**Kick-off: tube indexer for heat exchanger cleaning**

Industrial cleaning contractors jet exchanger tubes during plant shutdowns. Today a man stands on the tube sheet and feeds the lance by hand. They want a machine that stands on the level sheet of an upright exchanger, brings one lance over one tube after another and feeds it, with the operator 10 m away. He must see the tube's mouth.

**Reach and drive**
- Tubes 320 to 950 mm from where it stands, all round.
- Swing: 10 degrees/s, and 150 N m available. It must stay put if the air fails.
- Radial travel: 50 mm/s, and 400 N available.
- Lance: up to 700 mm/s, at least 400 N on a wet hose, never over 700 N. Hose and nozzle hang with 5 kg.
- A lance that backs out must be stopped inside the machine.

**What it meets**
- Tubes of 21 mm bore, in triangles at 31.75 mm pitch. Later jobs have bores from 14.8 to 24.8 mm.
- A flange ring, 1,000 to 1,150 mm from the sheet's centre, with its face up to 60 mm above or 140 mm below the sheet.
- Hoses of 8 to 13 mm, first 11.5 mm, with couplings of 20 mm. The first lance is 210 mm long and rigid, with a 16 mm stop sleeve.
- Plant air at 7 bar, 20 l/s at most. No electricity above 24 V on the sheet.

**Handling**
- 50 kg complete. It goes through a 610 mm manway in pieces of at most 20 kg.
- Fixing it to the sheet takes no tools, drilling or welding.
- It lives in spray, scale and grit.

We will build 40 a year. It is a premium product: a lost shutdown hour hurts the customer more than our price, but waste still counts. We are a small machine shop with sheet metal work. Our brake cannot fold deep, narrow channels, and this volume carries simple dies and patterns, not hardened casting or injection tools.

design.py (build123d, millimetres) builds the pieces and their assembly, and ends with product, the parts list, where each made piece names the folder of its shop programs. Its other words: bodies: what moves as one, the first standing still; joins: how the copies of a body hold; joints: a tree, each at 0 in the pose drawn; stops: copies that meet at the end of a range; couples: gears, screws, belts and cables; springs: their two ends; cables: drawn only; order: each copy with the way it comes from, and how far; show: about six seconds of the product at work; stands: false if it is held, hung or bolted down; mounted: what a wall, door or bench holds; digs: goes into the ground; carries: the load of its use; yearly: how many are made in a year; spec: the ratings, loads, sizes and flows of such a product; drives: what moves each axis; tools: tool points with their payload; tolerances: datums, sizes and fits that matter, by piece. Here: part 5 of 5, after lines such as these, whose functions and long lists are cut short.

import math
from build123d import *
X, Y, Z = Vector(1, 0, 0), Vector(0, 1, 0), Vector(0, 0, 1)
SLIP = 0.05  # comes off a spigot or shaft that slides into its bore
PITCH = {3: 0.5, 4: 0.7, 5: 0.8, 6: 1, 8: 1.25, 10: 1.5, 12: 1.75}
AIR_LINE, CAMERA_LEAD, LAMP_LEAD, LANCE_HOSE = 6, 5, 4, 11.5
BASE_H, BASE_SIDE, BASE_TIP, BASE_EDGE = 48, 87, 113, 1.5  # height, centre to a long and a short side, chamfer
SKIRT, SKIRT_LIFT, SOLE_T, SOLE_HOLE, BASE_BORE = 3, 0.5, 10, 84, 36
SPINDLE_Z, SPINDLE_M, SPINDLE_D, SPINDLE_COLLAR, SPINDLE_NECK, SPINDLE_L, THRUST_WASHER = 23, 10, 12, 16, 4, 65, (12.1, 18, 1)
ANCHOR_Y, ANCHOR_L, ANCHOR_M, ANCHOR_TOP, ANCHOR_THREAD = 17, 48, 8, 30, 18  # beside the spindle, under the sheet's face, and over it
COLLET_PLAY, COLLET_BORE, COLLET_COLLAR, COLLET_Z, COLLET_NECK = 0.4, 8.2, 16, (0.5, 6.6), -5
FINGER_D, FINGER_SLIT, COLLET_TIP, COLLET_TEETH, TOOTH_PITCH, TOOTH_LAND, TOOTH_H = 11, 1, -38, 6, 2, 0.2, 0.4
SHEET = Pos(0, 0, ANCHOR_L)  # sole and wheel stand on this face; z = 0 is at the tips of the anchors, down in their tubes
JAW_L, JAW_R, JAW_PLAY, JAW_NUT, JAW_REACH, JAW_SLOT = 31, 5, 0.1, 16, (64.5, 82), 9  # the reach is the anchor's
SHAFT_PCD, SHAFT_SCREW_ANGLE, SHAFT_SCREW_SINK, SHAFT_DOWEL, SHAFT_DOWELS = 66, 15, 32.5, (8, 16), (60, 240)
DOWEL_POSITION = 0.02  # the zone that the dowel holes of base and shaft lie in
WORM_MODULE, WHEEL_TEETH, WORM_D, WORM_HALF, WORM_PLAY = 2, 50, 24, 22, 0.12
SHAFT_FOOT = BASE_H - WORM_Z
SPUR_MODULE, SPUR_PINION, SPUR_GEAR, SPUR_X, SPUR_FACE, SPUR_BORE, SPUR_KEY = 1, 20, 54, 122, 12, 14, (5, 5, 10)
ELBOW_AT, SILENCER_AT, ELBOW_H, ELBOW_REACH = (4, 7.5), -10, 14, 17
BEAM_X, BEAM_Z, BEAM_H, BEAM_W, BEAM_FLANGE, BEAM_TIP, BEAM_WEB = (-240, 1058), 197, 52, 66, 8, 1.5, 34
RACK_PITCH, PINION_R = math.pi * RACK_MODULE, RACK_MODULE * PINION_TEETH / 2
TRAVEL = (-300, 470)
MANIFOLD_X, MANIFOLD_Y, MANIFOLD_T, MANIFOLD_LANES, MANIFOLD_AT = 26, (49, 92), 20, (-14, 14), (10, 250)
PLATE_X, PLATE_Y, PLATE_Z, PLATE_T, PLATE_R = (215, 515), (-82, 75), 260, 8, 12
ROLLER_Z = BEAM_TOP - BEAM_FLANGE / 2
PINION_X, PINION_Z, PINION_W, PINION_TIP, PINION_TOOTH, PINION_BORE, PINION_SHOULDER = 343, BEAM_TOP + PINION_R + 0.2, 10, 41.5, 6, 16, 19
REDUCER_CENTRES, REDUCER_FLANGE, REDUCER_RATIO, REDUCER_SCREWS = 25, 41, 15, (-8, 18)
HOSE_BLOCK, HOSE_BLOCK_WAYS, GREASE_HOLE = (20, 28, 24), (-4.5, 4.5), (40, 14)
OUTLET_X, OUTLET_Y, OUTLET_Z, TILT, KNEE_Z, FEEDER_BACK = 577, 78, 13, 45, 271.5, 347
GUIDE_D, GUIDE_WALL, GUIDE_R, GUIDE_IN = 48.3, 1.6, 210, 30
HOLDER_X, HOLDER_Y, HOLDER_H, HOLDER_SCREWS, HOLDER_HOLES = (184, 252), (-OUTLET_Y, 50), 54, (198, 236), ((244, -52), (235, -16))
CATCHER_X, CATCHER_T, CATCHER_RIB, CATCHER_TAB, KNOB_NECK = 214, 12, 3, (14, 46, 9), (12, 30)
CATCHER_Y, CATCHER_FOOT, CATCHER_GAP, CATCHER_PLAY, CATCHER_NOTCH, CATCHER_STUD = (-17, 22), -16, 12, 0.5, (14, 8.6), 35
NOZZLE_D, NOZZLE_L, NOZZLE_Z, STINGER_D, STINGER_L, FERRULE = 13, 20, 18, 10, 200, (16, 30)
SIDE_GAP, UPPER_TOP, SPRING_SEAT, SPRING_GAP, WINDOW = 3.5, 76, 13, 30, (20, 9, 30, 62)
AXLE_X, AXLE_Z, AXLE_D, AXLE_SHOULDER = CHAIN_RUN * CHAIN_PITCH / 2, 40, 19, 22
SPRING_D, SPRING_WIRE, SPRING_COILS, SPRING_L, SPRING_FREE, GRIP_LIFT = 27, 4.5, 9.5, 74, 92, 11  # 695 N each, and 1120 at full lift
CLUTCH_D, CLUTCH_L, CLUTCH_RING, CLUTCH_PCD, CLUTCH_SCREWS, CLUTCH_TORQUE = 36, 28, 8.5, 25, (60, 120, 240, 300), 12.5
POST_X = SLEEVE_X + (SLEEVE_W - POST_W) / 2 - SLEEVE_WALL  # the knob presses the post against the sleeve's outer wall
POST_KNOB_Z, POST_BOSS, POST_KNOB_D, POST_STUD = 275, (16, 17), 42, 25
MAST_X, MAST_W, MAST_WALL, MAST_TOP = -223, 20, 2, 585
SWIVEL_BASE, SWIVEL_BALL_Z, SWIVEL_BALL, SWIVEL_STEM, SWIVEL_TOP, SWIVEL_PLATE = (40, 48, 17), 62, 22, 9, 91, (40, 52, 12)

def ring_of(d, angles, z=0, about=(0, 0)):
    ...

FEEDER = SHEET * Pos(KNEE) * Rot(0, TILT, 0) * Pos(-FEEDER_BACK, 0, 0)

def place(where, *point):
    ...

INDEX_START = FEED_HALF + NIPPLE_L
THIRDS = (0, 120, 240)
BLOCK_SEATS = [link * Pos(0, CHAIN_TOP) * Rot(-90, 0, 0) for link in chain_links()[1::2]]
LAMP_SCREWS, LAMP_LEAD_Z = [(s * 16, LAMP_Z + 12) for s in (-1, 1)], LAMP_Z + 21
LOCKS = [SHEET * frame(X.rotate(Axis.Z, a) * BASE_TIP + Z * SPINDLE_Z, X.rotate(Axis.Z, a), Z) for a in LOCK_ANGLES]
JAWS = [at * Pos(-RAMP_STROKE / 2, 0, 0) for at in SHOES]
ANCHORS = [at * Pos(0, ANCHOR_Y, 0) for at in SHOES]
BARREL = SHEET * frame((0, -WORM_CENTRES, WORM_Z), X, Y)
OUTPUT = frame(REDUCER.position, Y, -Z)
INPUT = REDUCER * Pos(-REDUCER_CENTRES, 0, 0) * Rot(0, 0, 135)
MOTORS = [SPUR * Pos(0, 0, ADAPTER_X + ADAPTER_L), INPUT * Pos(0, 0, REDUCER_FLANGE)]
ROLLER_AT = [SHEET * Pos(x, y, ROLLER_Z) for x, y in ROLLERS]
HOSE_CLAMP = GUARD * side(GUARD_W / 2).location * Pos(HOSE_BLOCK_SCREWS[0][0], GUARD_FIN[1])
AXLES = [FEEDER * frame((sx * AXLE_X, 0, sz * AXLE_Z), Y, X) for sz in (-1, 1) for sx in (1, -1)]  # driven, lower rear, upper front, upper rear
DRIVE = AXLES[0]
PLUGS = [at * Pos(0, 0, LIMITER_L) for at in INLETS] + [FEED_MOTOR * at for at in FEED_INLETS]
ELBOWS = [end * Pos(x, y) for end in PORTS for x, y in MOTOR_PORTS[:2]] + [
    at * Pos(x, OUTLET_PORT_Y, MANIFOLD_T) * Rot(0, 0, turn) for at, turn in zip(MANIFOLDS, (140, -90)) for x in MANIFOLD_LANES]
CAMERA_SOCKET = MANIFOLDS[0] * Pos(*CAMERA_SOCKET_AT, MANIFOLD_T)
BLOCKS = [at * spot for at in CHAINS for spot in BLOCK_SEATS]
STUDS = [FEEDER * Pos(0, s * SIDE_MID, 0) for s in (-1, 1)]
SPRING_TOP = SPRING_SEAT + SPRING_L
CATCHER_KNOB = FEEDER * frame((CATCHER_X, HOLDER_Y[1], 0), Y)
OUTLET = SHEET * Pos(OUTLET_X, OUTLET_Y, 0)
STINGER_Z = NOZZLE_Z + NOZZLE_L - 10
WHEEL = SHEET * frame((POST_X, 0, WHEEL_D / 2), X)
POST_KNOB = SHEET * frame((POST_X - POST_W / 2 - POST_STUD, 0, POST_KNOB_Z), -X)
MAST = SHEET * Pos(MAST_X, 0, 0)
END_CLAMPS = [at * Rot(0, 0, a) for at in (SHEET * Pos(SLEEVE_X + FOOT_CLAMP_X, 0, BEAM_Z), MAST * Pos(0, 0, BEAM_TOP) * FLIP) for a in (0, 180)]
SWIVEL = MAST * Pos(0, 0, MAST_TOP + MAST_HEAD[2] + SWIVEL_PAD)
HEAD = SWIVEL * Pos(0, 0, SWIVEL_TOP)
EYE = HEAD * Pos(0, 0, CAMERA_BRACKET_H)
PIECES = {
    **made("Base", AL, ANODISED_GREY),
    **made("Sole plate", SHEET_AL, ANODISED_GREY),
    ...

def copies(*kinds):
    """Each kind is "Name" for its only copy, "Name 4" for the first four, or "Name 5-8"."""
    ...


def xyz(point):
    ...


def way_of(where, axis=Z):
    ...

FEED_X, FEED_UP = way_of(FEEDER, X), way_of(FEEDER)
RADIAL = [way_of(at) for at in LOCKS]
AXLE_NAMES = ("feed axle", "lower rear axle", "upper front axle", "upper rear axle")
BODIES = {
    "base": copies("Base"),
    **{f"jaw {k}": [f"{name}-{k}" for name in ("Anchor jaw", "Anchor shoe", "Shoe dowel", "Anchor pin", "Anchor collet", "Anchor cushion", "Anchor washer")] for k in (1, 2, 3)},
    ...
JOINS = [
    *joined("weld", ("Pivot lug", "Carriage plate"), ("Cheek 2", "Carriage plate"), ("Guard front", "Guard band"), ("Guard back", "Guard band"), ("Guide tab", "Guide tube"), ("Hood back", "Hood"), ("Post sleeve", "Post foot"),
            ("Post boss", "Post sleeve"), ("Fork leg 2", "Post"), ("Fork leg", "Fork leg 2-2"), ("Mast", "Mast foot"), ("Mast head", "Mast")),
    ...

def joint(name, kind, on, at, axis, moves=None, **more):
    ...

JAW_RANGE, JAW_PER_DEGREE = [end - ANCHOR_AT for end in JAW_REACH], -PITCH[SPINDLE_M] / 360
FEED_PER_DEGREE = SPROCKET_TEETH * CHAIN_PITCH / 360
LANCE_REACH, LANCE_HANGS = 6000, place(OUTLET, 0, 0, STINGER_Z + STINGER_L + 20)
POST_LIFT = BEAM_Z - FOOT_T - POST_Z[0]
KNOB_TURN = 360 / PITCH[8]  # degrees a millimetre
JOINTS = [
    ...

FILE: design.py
    joint("traverse", "slide", "arm", place(SHEET, PINION_X, 0, ROLLER_Z), X, "carriage", range=list(TRAVEL)),
    # The pinion is in mesh throughout. With guard off and toggle clamp open, the cradle swings up on its bolt and the carriage runs free, which is no joint here
    # The lance is pushed, not hung, and also comes back 160 round the bend, which its stinger clears, until its stop sleeve meets the catcher
    joint("lance", "cord", "carriage", LANCE_HANGS, -Z, range=[0, LANCE_REACH]),
    joint("worm", "hinge", "arm", BARREL.position, X),
    joint("swing rotor", "hinge", "arm", MOTORS[0].position, X),
    joint("pinion", "hinge", "carriage", OUTPUT.position, Y),
    joint("traverse rotor", "hinge", "carriage", INPUT.position, Z),
    *[joint(f"roller {k}", "hinge", "carriage", at.position, Z) for k, at in enumerate(ROLLER_AT, 1)],
    # The vees grip hoses from 7 before the side plates meet, and with the catcher drawn a coupling of 20 passes. With the grip nuts run back, the upper half lies loose on the hose.
    joint("grip", "slide", "carriage", place(FEEDER, 0, 0, AXLE_Z), FEED_UP, "upper half", range=[0, GRIP_LIFT]),
    # Only the lower chain is driven: 2 x 695 N x 1.41 x 0.25 (wet) give it 490 N, and then it slips. The length between the chains is a piece, the rest of the same hose a cable
    joint("hose slip", "slide", "carriage", FEEDER.position, FEED_X, "hose", range=[-2 * INDEX_START, 0], holds_by=["Friction block-3", "Lance hose-1"], comes_out=True),
    # A dry hose holds three times as much, and then the clutch slips: at 620 N on the chain, of which the upper chain's drag takes 120. Its slip is no joint here
    *[joint(name, "hinge", "carriage" if k < 2 else "upper half", at.position, Y) for k, (name, at) in enumerate(zip(AXLE_NAMES, AXLES))],
    joint("catcher knob", "screw", "carriage", CATCHER_KNOB.position, Y, pitch=PITCH[8], range=[0, KNOB_TURN * CATCHER_STUD], comes_out=True),
    joint("catcher", "slide", "carriage", place(FEEDER, CATCHER_X, 0, 0), FEED_UP, range=[0, HOLDER_H / 2 - CATCHER_FOOT], after={"catcher knob": KNOB_TURN * (CATCHER_Y[1] - CATCHER_NOTCH[0])},
          holds_by="hand", comes_out=True),
    # The cushion yields once the teeth have bitten, so that the pull goes into the tube and not back into the jaw. Ramps and spindles are greased through the sight slots.
    *[joint(f"lock {k}", "hinge", "base", at.position, way, range=[end / JAW_PER_DEGREE for end in JAW_RANGE[::-1]]) for k, (at, way) in enumerate(zip(LOCKS, RADIAL), 1)],
    *[joint(f"jaw {k}", "slide", "base", place(at, 0, 0, SPINDLE_Z), way, range=JAW_RANGE) for k, (at, way) in enumerate(zip(JAWS, RADIAL), 1)],
    joint("post knob", "screw", "arm", POST_KNOB.position, -X, pitch=PITCH[8], range=[0, KNOB_TURN * POST_STUD], comes_out=True),
    joint("post", "slide", "arm", place(SHEET, POST_X, 0, POST_KNOB_Z), Z, range=[-160, POST_LIFT], after={"post knob": 360}, holds_by=["Post knob-1", "Post-1"], comes_out=True),
    joint("wheel", "hinge", "post", WHEEL.position, X),
    joint("camera", "ball", "arm", place(SWIVEL, 0, 0, SWIVEL_BALL_Z), Z, range={"tilt": [-20, 60], "lean": [-20, 20], "turn": [-90, 90]}, holds_by=["Swivel base-1", "Swivel ball-1"]),
]

STOPS = [
    *[{"joint": "traverse", "at": end, "between": [f"Roller nut-{k + 2}", f"End stop-{k}"]} for k, end in enumerate(TRAVEL, 1)],
    *[{"joint": f"jaw {k}", "at": end, "between": [f"Anchor collet-{k}", "Sole plate-1"]} for k in (1, 2, 3) for end in JAW_RANGE],
    {"joint": "catcher", "at": 0, "between": ["Hose catcher-1", "Holder block-1"]},
    {"joint": "grip", "at": GRIP_LIFT, "between": ["Upper plate-1", "Spring stop-1"]},
    {"joint": "post", "at": POST_LIFT, "between": ["Fork leg-1", "Post foot-1"]},
]

COUPLES = [
    {"follows": "worm", "drive": "swing", "ratio": WHEEL_TEETH, "between": ["Worm shaft-1", "Worm wheel-1"]},
    {"follows": "swing rotor", "drive": "worm", "ratio": -SPUR_GEAR / SPUR_PINION, "between": ["Spur pinion-1", "Spur gear-1"]},
    {"follows": "pinion", "drive": "traverse", "ratio": math.degrees(1 / PINION_R), "between": ["Pinion-1", "Beam-1"]},
    {"follows": "traverse rotor", "drive": "pinion", "ratio": REDUCER_RATIO, "between": ["Reducer worm-1", "Reducer wheel-1"], "unit": True},
    *[{"follows": f"roller {k}", "drive": "traverse", "between": [f"Roller-{k}", "Beam-1"], "friction": True} for k in (1, 2, 3, 4)],
    {"follows": "lance", "drive": AXLE_NAMES[0], "ratio": FEED_PER_DEGREE, "drum": "Driven axle-1"},
    {"follows": AXLE_NAMES[1], "drive": AXLE_NAMES[0], "between": ["Idle axle-1", "Driven axle-1"], "belt": "Chain-1"},
    {"follows": AXLE_NAMES[3], "drive": AXLE_NAMES[2], "between": ["Idle axle-3", "Idle axle-2"], "belt": "Chain-2"},
    *[{"follows": f"jaw {k}", "drive": f"lock {k}", "ratio": JAW_PER_DEGREE, "between": [f"Anchor jaw-{k}", f"Lock spindle-{k}"]} for k in (1, 2, 3)],
]


def put(*kinds, way=None, travel=None, **more):
    names = [kind for kind in kinds if kind[0] == "@"] or copies(*kinds)
    return {"put": names, **({"from": xyz(way), "travel": travel} if way else {}), **more}


def group(name, *steps):
    return {"group": name, "steps": list(steps)}


def bearing(name, k, way, travel):
    return put(f"{name} inner {k}-{k}", f"{name} outer {k}-{k}", way=way, travel=travel)


def cage_steps(k, way, screws):
    one, four = f"{k}-{k}", f"{4 * k - 3}-{4 * k}"
    return [
        group(f"cage {k}", put(f"Motor plate {one}"), put(f"Guard rod {four}", way=way, travel=10), put(f"Rod screw {four}", way=-way, travel=25)),
        put(f"@cage {k}", way=way, travel=15), put(f"{screws} 3", way=way, travel=70),
        put(f"Air motor case {one}", f"Air motor sleeve {one}", f"Air motor rotor {one}", way=way, travel=240),
        put(f"Motor clamp screw {one}", way=way_of(MOTORS[k - 1], Y), travel=40),
        put(f"Silencer {one}", way=way, travel=45), put(f"Elbow {2 * k - 1}-{2 * k}", way=way, travel=45),
        put(f"Guard ring {one}", way=way, travel=10), put(f"Ring screw {four}", way=way, travel=25),
    ]


def manifold_steps(k, name, way):
    pair = f"{2 * k - 1}-{2 * k}"
    return [put(name, way=way, travel=10), put(f"Manifold screw {pair}", way=way, travel=30), put(f"Elbow {2 * k + 3}-{2 * k + 4}", way=way, travel=10),
            put(f"Pressure limiter {pair}", way=Y, travel=12), put(f"Air plug {pair}", way=Y, travel=12)]


def block_steps(k):
    """The friction blocks of chain k, each from the side that it faces."""
    steps = []
    for n in range(len(BLOCK_SEATS) * (k - 1) + 1, len(BLOCK_SEATS) * k + 1):
        way = way_of(BLOCKS[n - 1])
        steps += [put(f"@block {n}", way=way, travel=10), put(f"Block screw {n}-{n}", way=way, travel=15)]
    return steps


def chain_steps(k, half, out):
    """One half of the feeder, built up on its near plate. k is 1 below the hose and 2 above it."""
    plate, front = ("Lower plate", "Driven axle") if k == 1 else ("Upper plate", "Idle axle 2-2")
    near, far, pair = 2 * k - 1, 2 * k, f"{2 * k - 1}-{2 * k}"
    return [
        group(f"{half} front axle", put(front), bearing("Axle bearing", 4 * k - 3, -Y, 15), bearing("Axle bearing", 4 * k - 2, Y, 40), *[put("Bearing washer", way=Y, travel=30), bearing("Axle bearing", 9, Y, 30)] * (k == 1)),
        group(f"{half} rear axle", put(f"Idle axle {near}-{near}"), bearing("Axle bearing", 4 * k - 1, -Y, 15), bearing("Axle bearing", 4 * k, Y, 15)),
        group(f"{half} far plate", put(f"{plate} 2-2"), put("Large housing" if k == 1 else "Small housing 3-3", f"Adjusting housing {far}-{far}", way=-Y, travel=30)),
        group(half, put(plate), put(f"Small housing {k}-{k}", f"Adjusting housing {near}-{near}", way=Y, travel=30),
              put(f"@{half} front axle", way=Y, travel=20), put(f"@{half} rear axle", way=Y, travel=20), put(f"Chain guide {k}-{k}", way=Y, travel=20),
              put(f"Chain {k}-{k}", in_place="wound"), *block_steps(k), put(f"@{half} far plate", way=Y, travel=45),
              put(f"Guide bolt {pair}", way=-Y, travel=80), put(f"Guide nut {pair}", way=Y, travel=15), put(f"Adjusting screw {pair}", way=out, travel=30)),
    ]


def each_way(kind, ways, travel, count=1):
    """The copies of a kind in their turn, count of them from each way."""
    return [put(f"{kind} {count * k + 1}-{count * k + count}", way=way, travel=travel) for k, way in enumerate(ways)]


ENDWAYS = (FEED_X, -FEED_X)

ORDER = [
    *[group(f"knob {k}", put(f"Lock spindle {k}-{k}"), put(f"Lock knob {k}-{k}", way=way, travel=20), put(f"Knob pin {k}-{k}", way=Z, travel=20), put(f"Thrust washer {k}-{k}", way=-way, travel=70))
      for k, way in enumerate(RADIAL, 1)],
    *[group(f"jaw {k}", put(f"Anchor jaw {k}-{k}"), put(f"Anchor shoe {k}-{k}", way=way_of(at, Y), travel=25), put(f"Shoe dowel {k}-{k}", way=Z, travel=25)) for k, at in enumerate(JAWS, 1)],
    *[group(f"anchor {k}", put(f"Anchor pin {k}-{k}"), *[put(f"Anchor {name} {k}-{k}", way=Z, travel=travel) for name, travel in (("collet", 70), ("cushion", 25), ("washer", 25))]) for k in (1, 2, 3)],
    put("Base"), *[put(f"@jaw {k}", way=-Z, travel=45) for k in (1, 2, 3)], *[put(f"@knob {k}", way=way, travel=70) for k, way in enumerate(RADIAL, 1)], put("Spindle clip 3", way=-Z, travel=40),
    put("Sole plate", way=-Z, travel=15), put("Sole screw 12", way=-Z, travel=25), put("Shaft dowel 2", way=Z, travel=15),

    group("cover", put("Bottom cover"), put("Lower seal", way=Z, travel=35), put("Taper cup", way=Z, travel=20), put("Cup shim", way=Z, travel=30), put("Cover ring", way=Z, travel=25)),
    group("king post", put("Swing shaft"), put("@cover", way=Z, travel=110), put("Taper cone", way=Z, travel=90), put("Wheel key", way=X, travel=10), put("Worm wheel", way=Z, travel=75),
          put("Taper cone 2-2", way=Z, travel=40), put("Shaft circlip", way=Z, travel=20)),
    group("carrier", put("Seal carrier"), put("Worm seal", way=-X, travel=15), put("Carrier ring", way=-X, travel=25)),
    group("cap", put("End cap"), put("Worm shim", way=X, travel=10), put("Cap ring", way=X, travel=10)),
    group("gearbox", put("Swing housing"), put("Upper seal", way=-Z, travel=100), put("Taper cup 2-2", way=-Z, travel=90), put("@king post", way=-Z, travel=105), put("Cover screw 6", way=-Z, travel=25),
          put("Worm shaft", path=[[0, -3 * WORM_MODULE, 0], [165, 0, 0]]), bearing("Worm bearing", 1, -X, 35), bearing("Worm bearing", 2, X, 90), put("@carrier", way=X, travel=75),
          put("@cap", way=-X, travel=20), put("Cap screw 4", way=-X, travel=40), put("Grease plug", way=-Y, travel=20),
          put("Spur key", way=-Y, travel=10), put("Spur gear", way=X, travel=30), put("Gear circlip", way=X, travel=15), bearing("Tail bearing", 1, X, 15),
          put("Pre stage housing", way=X, travel=50), put("Pre stage screw 4", way=X, travel=70)),
    put("@gearbox", way=Z, travel=15), put("Shaft screw 4", way=-Z, travel=65), *[put(f"@anchor {k}", way=-Z, travel=ANCHOR_TOP + 5) for k in (1, 2, 3)],
    group("input shaft", put("Spur pinion"), bearing("Pinion bearing", 1, X, 80), put("Pinion spacer", way=X, travel=70), put("Motor adapter", way=X, travel=70), bearing("Pinion bearing", 2, X, 20),
          put("Pinion circlip", way=X, travel=10)),
    put("@input shaft", way=X, travel=50),
    *cage_steps(1, X, "Adapter screw"),

    group("saddle", put("Saddle"), put("Clamp bar 2-2", way=Z, travel=10), put("Bar screw 2", way=-Z, travel=30),
          *manifold_steps(1, "Arm manifold", -Z), put("Camera socket", way=-Z, travel=30)),
    put("@saddle", way=Z, travel=50), put("Saddle screw 4", way=Z, travel=45),
    put("Beam", path=[[0, 12, 0], [0, 0, 30]]), put("Clamp bar", way=Y, travel=40), put("Saddle lever 2", way=-Z, travel=22),

    *[group(f"roller {k}", put(f"Roller {k}-{k}"), bearing("Roller bearing", k, -Z, 25), put(f"Roller circlip {k}-{k}", way=-Z, travel=10), put(bush, way=Z, travel=20))
      for k, bush in enumerate(("Eccentric bush", "Eccentric bush 2-2", "Roller bush", "Roller bush 2-2"), 1)],
    group("carriage", put("Carriage plate"), put("Pivot lug", "Cheek 2", way=Z, travel=10), *[put(f"@roller {k}", way=-Z, travel=10) for k in (1, 2, 3, 4)],
          put("Roller screw 4", way=Z, travel=50), put("Roller washer 4", way=-Z, travel=15), put("Roller nut 4", way=-Z, travel=15)),
    put("@carriage", way=X, travel=BEAM_X[1] - PLATE_X[0] + 5), put("End stop 2", way=Y, travel=40), put("Stop screw 4", way=Y, travel=45),
    group("pinion shaft", put("Pinion shaft"), put("Reducer key", "Pinion key", way=-Z, travel=10), put("Pinion", way=Y, travel=15), put("Shaft washer 2-2", way=Y, travel=5), put("End screw 2-2", way=Y, travel=15)),
    group("traverse drive", put("Cradle"), put("Reducer case", "Reducer worm", "Reducer wheel", way=Z, travel=70), *each_way("Cradle screw", (-X, X), 45, 2),
          put("@pinion shaft", way=Y, travel=55), put("Shaft washer", way=-Y, travel=10), put("End screw", way=-Y, travel=15)),
    put("@traverse drive", way=Z, travel=80), put("Pivot bolt", way=-Y, travel=40), put("Pivot nut", way=Y, travel=18),
    put("Toggle clamp", "Toggle grip", way=-X, travel=40), put("Toggle screw 2", way=Z, travel=15),
    group("guard", put("Guard band"), put("Guard front", way=-Y, travel=10), put("Guard back", way=Y, travel=10), put("Hose block", way=-Y, travel=10), put("Hose block screw 2", way=Y, travel=15)),
    put("@guard", way=Z, travel=70), put("Guard screw 2", way=Z, travel=15),
    *cage_steps(2, Z, "Flange screw"), *manifold_steps(2, "Carriage manifold", Z),

    group("holder", put("Holder block"), put("Socket bush", way=FEED_UP, travel=30), put("Tilt bracket", way=-FEED_UP, travel=30), put("Holder screw 2", way=-FEED_UP, travel=80),
          put("Hose catcher", way=FEED_UP, travel=50), put("Catcher knob", way=Y, travel=45)),
    put("@holder", way=Z, travel=70), *each_way("Cheek screw", (-Y, Y), 25, 2),
    group("guide", put("Guide tube"), put("Guide tab", way=-FEED_X, travel=40), put("Outlet bush", way=-Z, travel=40), put("Outlet screw", way=Y, travel=15)),
    put("@guide", way=FEED_X, travel=GUIDE_IN + 5), put("Tab screw 2", way=FEED_X, travel=20),
    group("lance", put("Stinger"), put("Nozzle", way=-Z, travel=15)), put("@lance", way=-Z, travel=230),

    *[group(f"block {n}", put(f"Block carrier {n}-{n}"), put(f"Friction block {n}-{n}", way=way_of(at), travel=10)) for n, at in enumerate(BLOCKS, 1)],
    *chain_steps(1, "lower half", -FEED_UP), *chain_steps(2, "upper half", FEED_UP),
    group("handle", put("Handle post 2", "Handle tube")),
    group("hood", put("Hood"), put("Hood back", way=Y, travel=10), put("Name plate", way=-Y, travel=5), put("@handle", way=FEED_UP, travel=10), put("Handle screw 2", way=FEED_UP, travel=70), put("Handle nut 2", way=-FEED_UP, travel=15)),
    group("clutch", put("Clutch hub", "Clutch ring"), put("Drive fork", way=-Y, travel=10), put("Fork screw 4", way=-Y, travel=25)),
    group("motor and clutch", put("Feed motor case", "Feed motor rotor"), put("@clutch", way=-Y, travel=25)),
    group("feed motor", put("Motor mount"), put("@motor and clutch", way=Y, travel=75), *each_way("Mount set screw", (FEED_X, -FEED_UP), 15, 2),
          put("Feed silencer", way=Y, travel=30), *[put(f"Air plug {k}-{k}", way=way_of(at), travel=15) for k, at in enumerate(PLUGS[4:], 5)]),
    group("feeder", put("@lower half"), *each_way("Head block", ENDWAYS, 25), *each_way("Side screw", (-Y, Y), 30, 4), put("Bottom plate", way=-FEED_UP, travel=10), put("Bottom screw 4", way=-FEED_UP, travel=15),
          *each_way("Nipple", ENDWAYS, 25), put("Grip stud 2", way=FEED_UP, travel=25), put("Lance hose", way=-FEED_X, travel=330), put("@upper half", way=FEED_UP, travel=140),
          put("Grip spring 2", way=FEED_UP, travel=100), put("Spring stop 2", way=FEED_UP, travel=90), put("Grip nut 2", way=FEED_UP, travel=45),
          put("Mount stud 3", way=Y, travel=20), put("@feed motor", way=Y, travel=30),
          *[put(f"Mount nut {k}-{k}", path=[[0, 15, 0], xyz(25 * way_of(DRIVE, X.rotate(Axis.Z, a)))]) for k, a in enumerate(THIRDS, 1)], put("@hood", way=FEED_UP, travel=200),
          *[put(f"Latch body {k}-{k}", f"Latch claw {k}-{k}", path=[xyz(1.5 * FEED_UP), xyz(20 * way)]) for k, way in enumerate(ENDWAYS, 1)], *each_way("Latch screw", ENDWAYS, 15, 2),
          put("Indexing piece", way=FEED_X, travel=10), put("Locking ring", way=FEED_X, travel=75)),
    put("@feeder", way=-FEED_X, travel=35), put("Holder lever", way=-Y, travel=75),

    *[group(f"end clamp {k}", put(f"End clamp {k}-{k}"), put(f"Clamp pin {k}-{k}", way=-way_of(at), travel=20)) for k, at in enumerate(END_CLAMPS, 1)],
    group("post foot", put("Post foot"), put("Post sleeve", way=Z, travel=10), put("Post boss", way=-X, travel=10), *[put(f"@end clamp {k}", way=Z, travel=15) for k in (1, 2)], put("Foot lever 2", way=-Z, travel=25)),
    put("@post foot", way=X, travel=80),
    group("wheel", put("Wheel centre", "Wheel tyre"), put("Axle tube", way=X, travel=40)),
    group("post", put("Post"), put("Post plug", way=Z, travel=15), *each_way("Fork leg", (-Z, -Z), 10), put("@wheel", way=-Z, travel=70), put("Wheel bolt", way=X, travel=60), put("Wheel nut", way=-X, travel=20)),
    put("@post", way=-Z, travel=310), put("Post knob", way=-X, travel=55),

    group("mast socket", put("Mast socket"), *[put(f"@end clamp {k}", way=-Z, travel=15) for k in (3, 4)], put("Thumb screw 2", way=Z, travel=30)), put("@mast socket", way=-X, travel=60),
    group("mast", put("Mast foot"), put("Mast", way=Z, travel=10), put("Mast head", way=Z, travel=10)),
    put("@mast", way=Z, travel=20), put("Mast screw 2", way=Z, travel=25), put("Swivel pad", way=Z, travel=10), put("Swivel base", "Swivel ball", way=Z, travel=10), put("Swivel screw 2", way=-Z, travel=25),
    group("camera", put("Camera bracket"), put("Lamp", way=X, travel=10), put("Lamp screw 2", way=-X, travel=15), put("Camera", "Camera lens", way=Z, travel=10), put("Camera screw 2", way=-Z, travel=15)),
    put("@camera", way=Z, travel=10), put("Bracket screw 2", way=Z, travel=110), put("Camera cowl", way=Z, travel=50), *each_way("Cowl screw", (-Y, Y), 12),
]


def cable(d, finish, *points):
    return {"d": d, "finish": finish, "through": [[body, xyz(at), xyz(Vector(way).normalized())] for body, at, way in points]}


def at_elbow(body, k, way):
    """The run into an elbow (way is -1), or out of it."""
    return [(body, place(ELBOWS[k], reach, 0, ELBOW_H), way * way_of(ELBOWS[k], X)) for reach in (ELBOW_REACH - 9, ELBOW_REACH + 6)[::way]]


def swing_line(k):
    port = place(ELBOWS[1 - k], ELBOW_REACH, 0, ELBOW_H)
    return [*at_elbow("arm", 4 + k, 1), ("arm", place(SHEET, 72 - 10 * k, 94 + 14 * k, 146 - 6 * k), (1, 0, -0.3)), ("arm", (140, 62 + 4 * k, port.Z), (1, -0.6, 0)), ("arm", (230, port.Y + 32, port.Z), X),
            ("arm", port + Vector(-26, 32), X), *at_elbow("arm", 1 - k, -1)]


def traverse_line(k):
    way = place(HOSE_CLAMP, HOSE_BLOCK_WAYS[1 - k], 0, HOSE_BLOCK[1] - 7)
    port = place(ELBOWS[2 + k], ELBOW_REACH + 32, 0, ELBOW_H - 26)
    return [*at_elbow("carriage", 7 - k, 1), ("carriage", place(SHEET, 276 - 16 * k, way.Y + 8 - 6 * k, 314 + 8 * k), (0.8, -0.55, 0.35)), ("carriage", way - Z * 26, Z), ("carriage", way, Z),
            ("carriage", port - Z * 40, Z), ("carriage", port, Z), *at_elbow("carriage", 2 + k, -1)]


LEAD_START = place(CAMERA_SOCKET, 0, 0, -MANIFOLD_T)

CABLES = [
    *[cable(AIR_LINE, "black plastic", *line(k)) for line in (swing_line, traverse_line) for k in (0, 1)],
    cable(CAMERA_LEAD, "black rubber", ("arm", LEAD_START, Z), ("arm", LEAD_START + Z * 8, Z), ("arm", LEAD_START + Vector(-20, 0, 28), -X), ("arm", LEAD_START + Vector(-160, 2, 28), -X),
          ("arm", place(MAST, -6, 80, 262), Z), ("arm", place(MAST, -14, 14, 350), Z), ("arm", place(MAST, -14, 14, MAST_TOP - 60), Z), ("arm", place(MAST, -34, 24, MAST_TOP + 10), (-0.5, 0, 1)),
          ("camera", place(EYE, -84, 8, -30), Z), ("camera", place(EYE, -36, 0, 16), X), ("camera", place(EYE, -21, 0, 16), X)),
    cable(LAMP_LEAD, "black rubber", *[("camera", place(EYE, x, -9, 16), -X) for x in (-21, -30)], ("camera", place(EYE, -47, -7, -1), -Z), *[("camera", place(HEAD, x, 0, LAMP_LEAD_Z), X) for x in (-28, 11)]),
    cable(LANCE_HOSE, "#23324a rubber", ("carriage", place(FEEDER, INDEX_START, 0, 0), FEED_X), ("carriage", place(FEEDER, HOLDER_X[1], 0, 0), FEED_X), ("carriage", LANCE_HANGS, -Z),
          ("lance", place(OUTLET, 0, 0, STINGER_Z + STINGER_L), -Z)),
]


def feed(turn):
    """The lower chain drives the hose, and the hose takes the upper chain along."""
    return {"move": {AXLE_NAMES[0]: turn, AXLE_NAMES[2]: -turn}, "seconds": 0.6}


def doweled(face, inward, pilot):
    """Base and swing shaft meet on a face and a pilot, and their dowel holes are held to these."""
    holes = ring_of(SHAFT_PCD, SHAFT_DOWELS, face + inward * SHAFT_DOWEL[1] / 4)
    return {"datums": [[SHAFT_PCD / 2, 0, face], [pilot / 2, 0, face - 2]], "features": [{"at": xyz(at), "size": "H7", "position": DOWEL_POSITION} for at in holes]}


product = {
    "name": "Heat exchanger tube indexer",
    "yearly": 40,
    "pieces": PIECES,
    "bodies": BODIES,
    "joins": JOINS,
    "joints": JOINTS,
    "stops": STOPS,
    "couples": COUPLES,
    "springs": [{"copy": f"Grip spring-{k}", "from": ["upper half", xyz(place(at, 0, 0, SPRING_SEAT))], "to": ["carriage", xyz(place(at, 0, 0, SPRING_TOP))]} for k, at in enumerate(STUDS, 1)],
    "drives": [
        {"joint": "swing", "by": ["Air motor case-1", "Air motor rotor-1"], "rated": 150, "peak": 195, "speed": 10},
        {"joint": "traverse", "by": ["Air motor case-2", "Air motor rotor-2"], "rated": 400, "peak": 650, "speed": 50},
        {"joint": AXLE_NAMES[0], "by": ["Feed motor case-1", "Feed motor rotor-1"], "rated": CLUTCH_TORQUE, "peak": CLUTCH_TORQUE, "speed": 2000},  # what the clutch passes of the motor's 16 and 32
    ],
    "tools": [{"on": "Outlet bush-1", "at": xyz(place(OUTLET, 0, 0, OUTLET_Z)), "payload_kg": 5}],
    # Air, 7 bar, filtered and oiled, 18 l/s: the remote control has a spring-centred 5/3 valve and two throttles for each motor, a regulator for the feed, and a stop button that vents them all.
    #   Its six hoses and the camera's cable hang from overhead, in one sleeve with the water hose and clear of the sheet, and plug in on the far side. None crosses the swing or runs along the beam.
    #   Swing motor, 2 l/s: plugs 1 and 2, by the arm manifold. Traverse motor, 2 l/s: plugs 3 and 4, by the carriage manifold. Each passes a limiter that is sealed at 2 bar, and 0.6 m of line 6 x 4.
    #     At 2 bar the motors stall at 3 N m and run free at 290 rpm. The swing then gives 195 N m at most, and 2 (throttled) to 13 degrees a second; the traverse 650 N, which is 23 N m at its reducer.
    #   Feed motor, 6.3 bar, 14 l/s: plugs 5 and 6, in the motor itself, for hoses of 13 bore, which lose 0.15 bar in 10 m. It gives the clutch's 12.5 N m at 580 mm/s, and 8 at 700. Each motor exhausts through its silencer.
    #   There are no brakes: the swing's worm locks, the traverse runs level, and the stop button also dumps the water that pulls on the lance. The operator steers by eye, so there are no encoders.
    # 12 V, 0.5 A, from the monitor on the control stand behind a fuse of 1 A, to the camera socket: a lead of four cores to the camera (2 W), with its video, and two cores on from there to the lamp (4 W).
    # Water, to 1000 bar, from the pump by a hold-to-run dump valve: the lance hose. Its run to the pump, with the protection hose and the end stop, is left out
    "cables": CABLES,
    "order": ORDER,
    "tolerances": {"Base": doweled(BASE_H, -1, BASE_BORE), "Swing shaft": doweled(SHAFT_FOOT, 1, BASE_BORE - SLIP)},
    "show": [
        {"move": {"swing": 35, "traverse": 300}, "seconds": 1.5}, feed(900), feed(0),
        {"move": {"swing": -30, "traverse": -220}, "seconds": 2}, feed(900), feed(0),
        {"move": {"swing": 0, "traverse": 0}, "seconds": 1},
    ],
    "carries": [{"on": ["Guide tube-1"], "newtons": 620, "way": [0, 0, s]} for s in (1, -1)],  # the lance's thrust, and its pull, as the clutch slips
    "stands": False,
    "mounted": ["Sole plate-1"],  # the three anchors pull it down, in tubes that are not drawn
    "digs": copies("Nozzle", "Stinger"),
    "spec": {
        "grams": 45000,
        "work": [{"drive": "lock 1", "by": "hand", "out": "jaw 1", "travel": JAW_REACH[1] - JAW_REACH[0], "newtons": 1000}],
        "flows": [{"of": "air", "bar": 7, "in": xyz(place(plug, 0, 0, 24)), "out": xyz(place(elbow, ELBOW_REACH - 2, 0, ELBOW_H)), "bore": 4} for plug, elbow in zip(PLUGS, ELBOWS[4:])],
        # The 620 N at which the feed clutch slips tip the base with 460 N m at full reach, and pull on the far anchor with 2400 N. The swing's stall pushes each anchor sideways with 890 N.
        "loads": [{"on": "Anchor pin-1", "newtons": 2500, "way": [0, 0, -1], "at": xyz(place(ANCHORS[0], 0, 0, COLLET_TIP))},
                  {"on": "Anchor collet-1", "newtons": 890, "way": xyz(way_of(ANCHORS[0], Y)), "at": xyz(place(ANCHORS[0], 0, 0, COLLET_NECK / 2))}],
    },
}
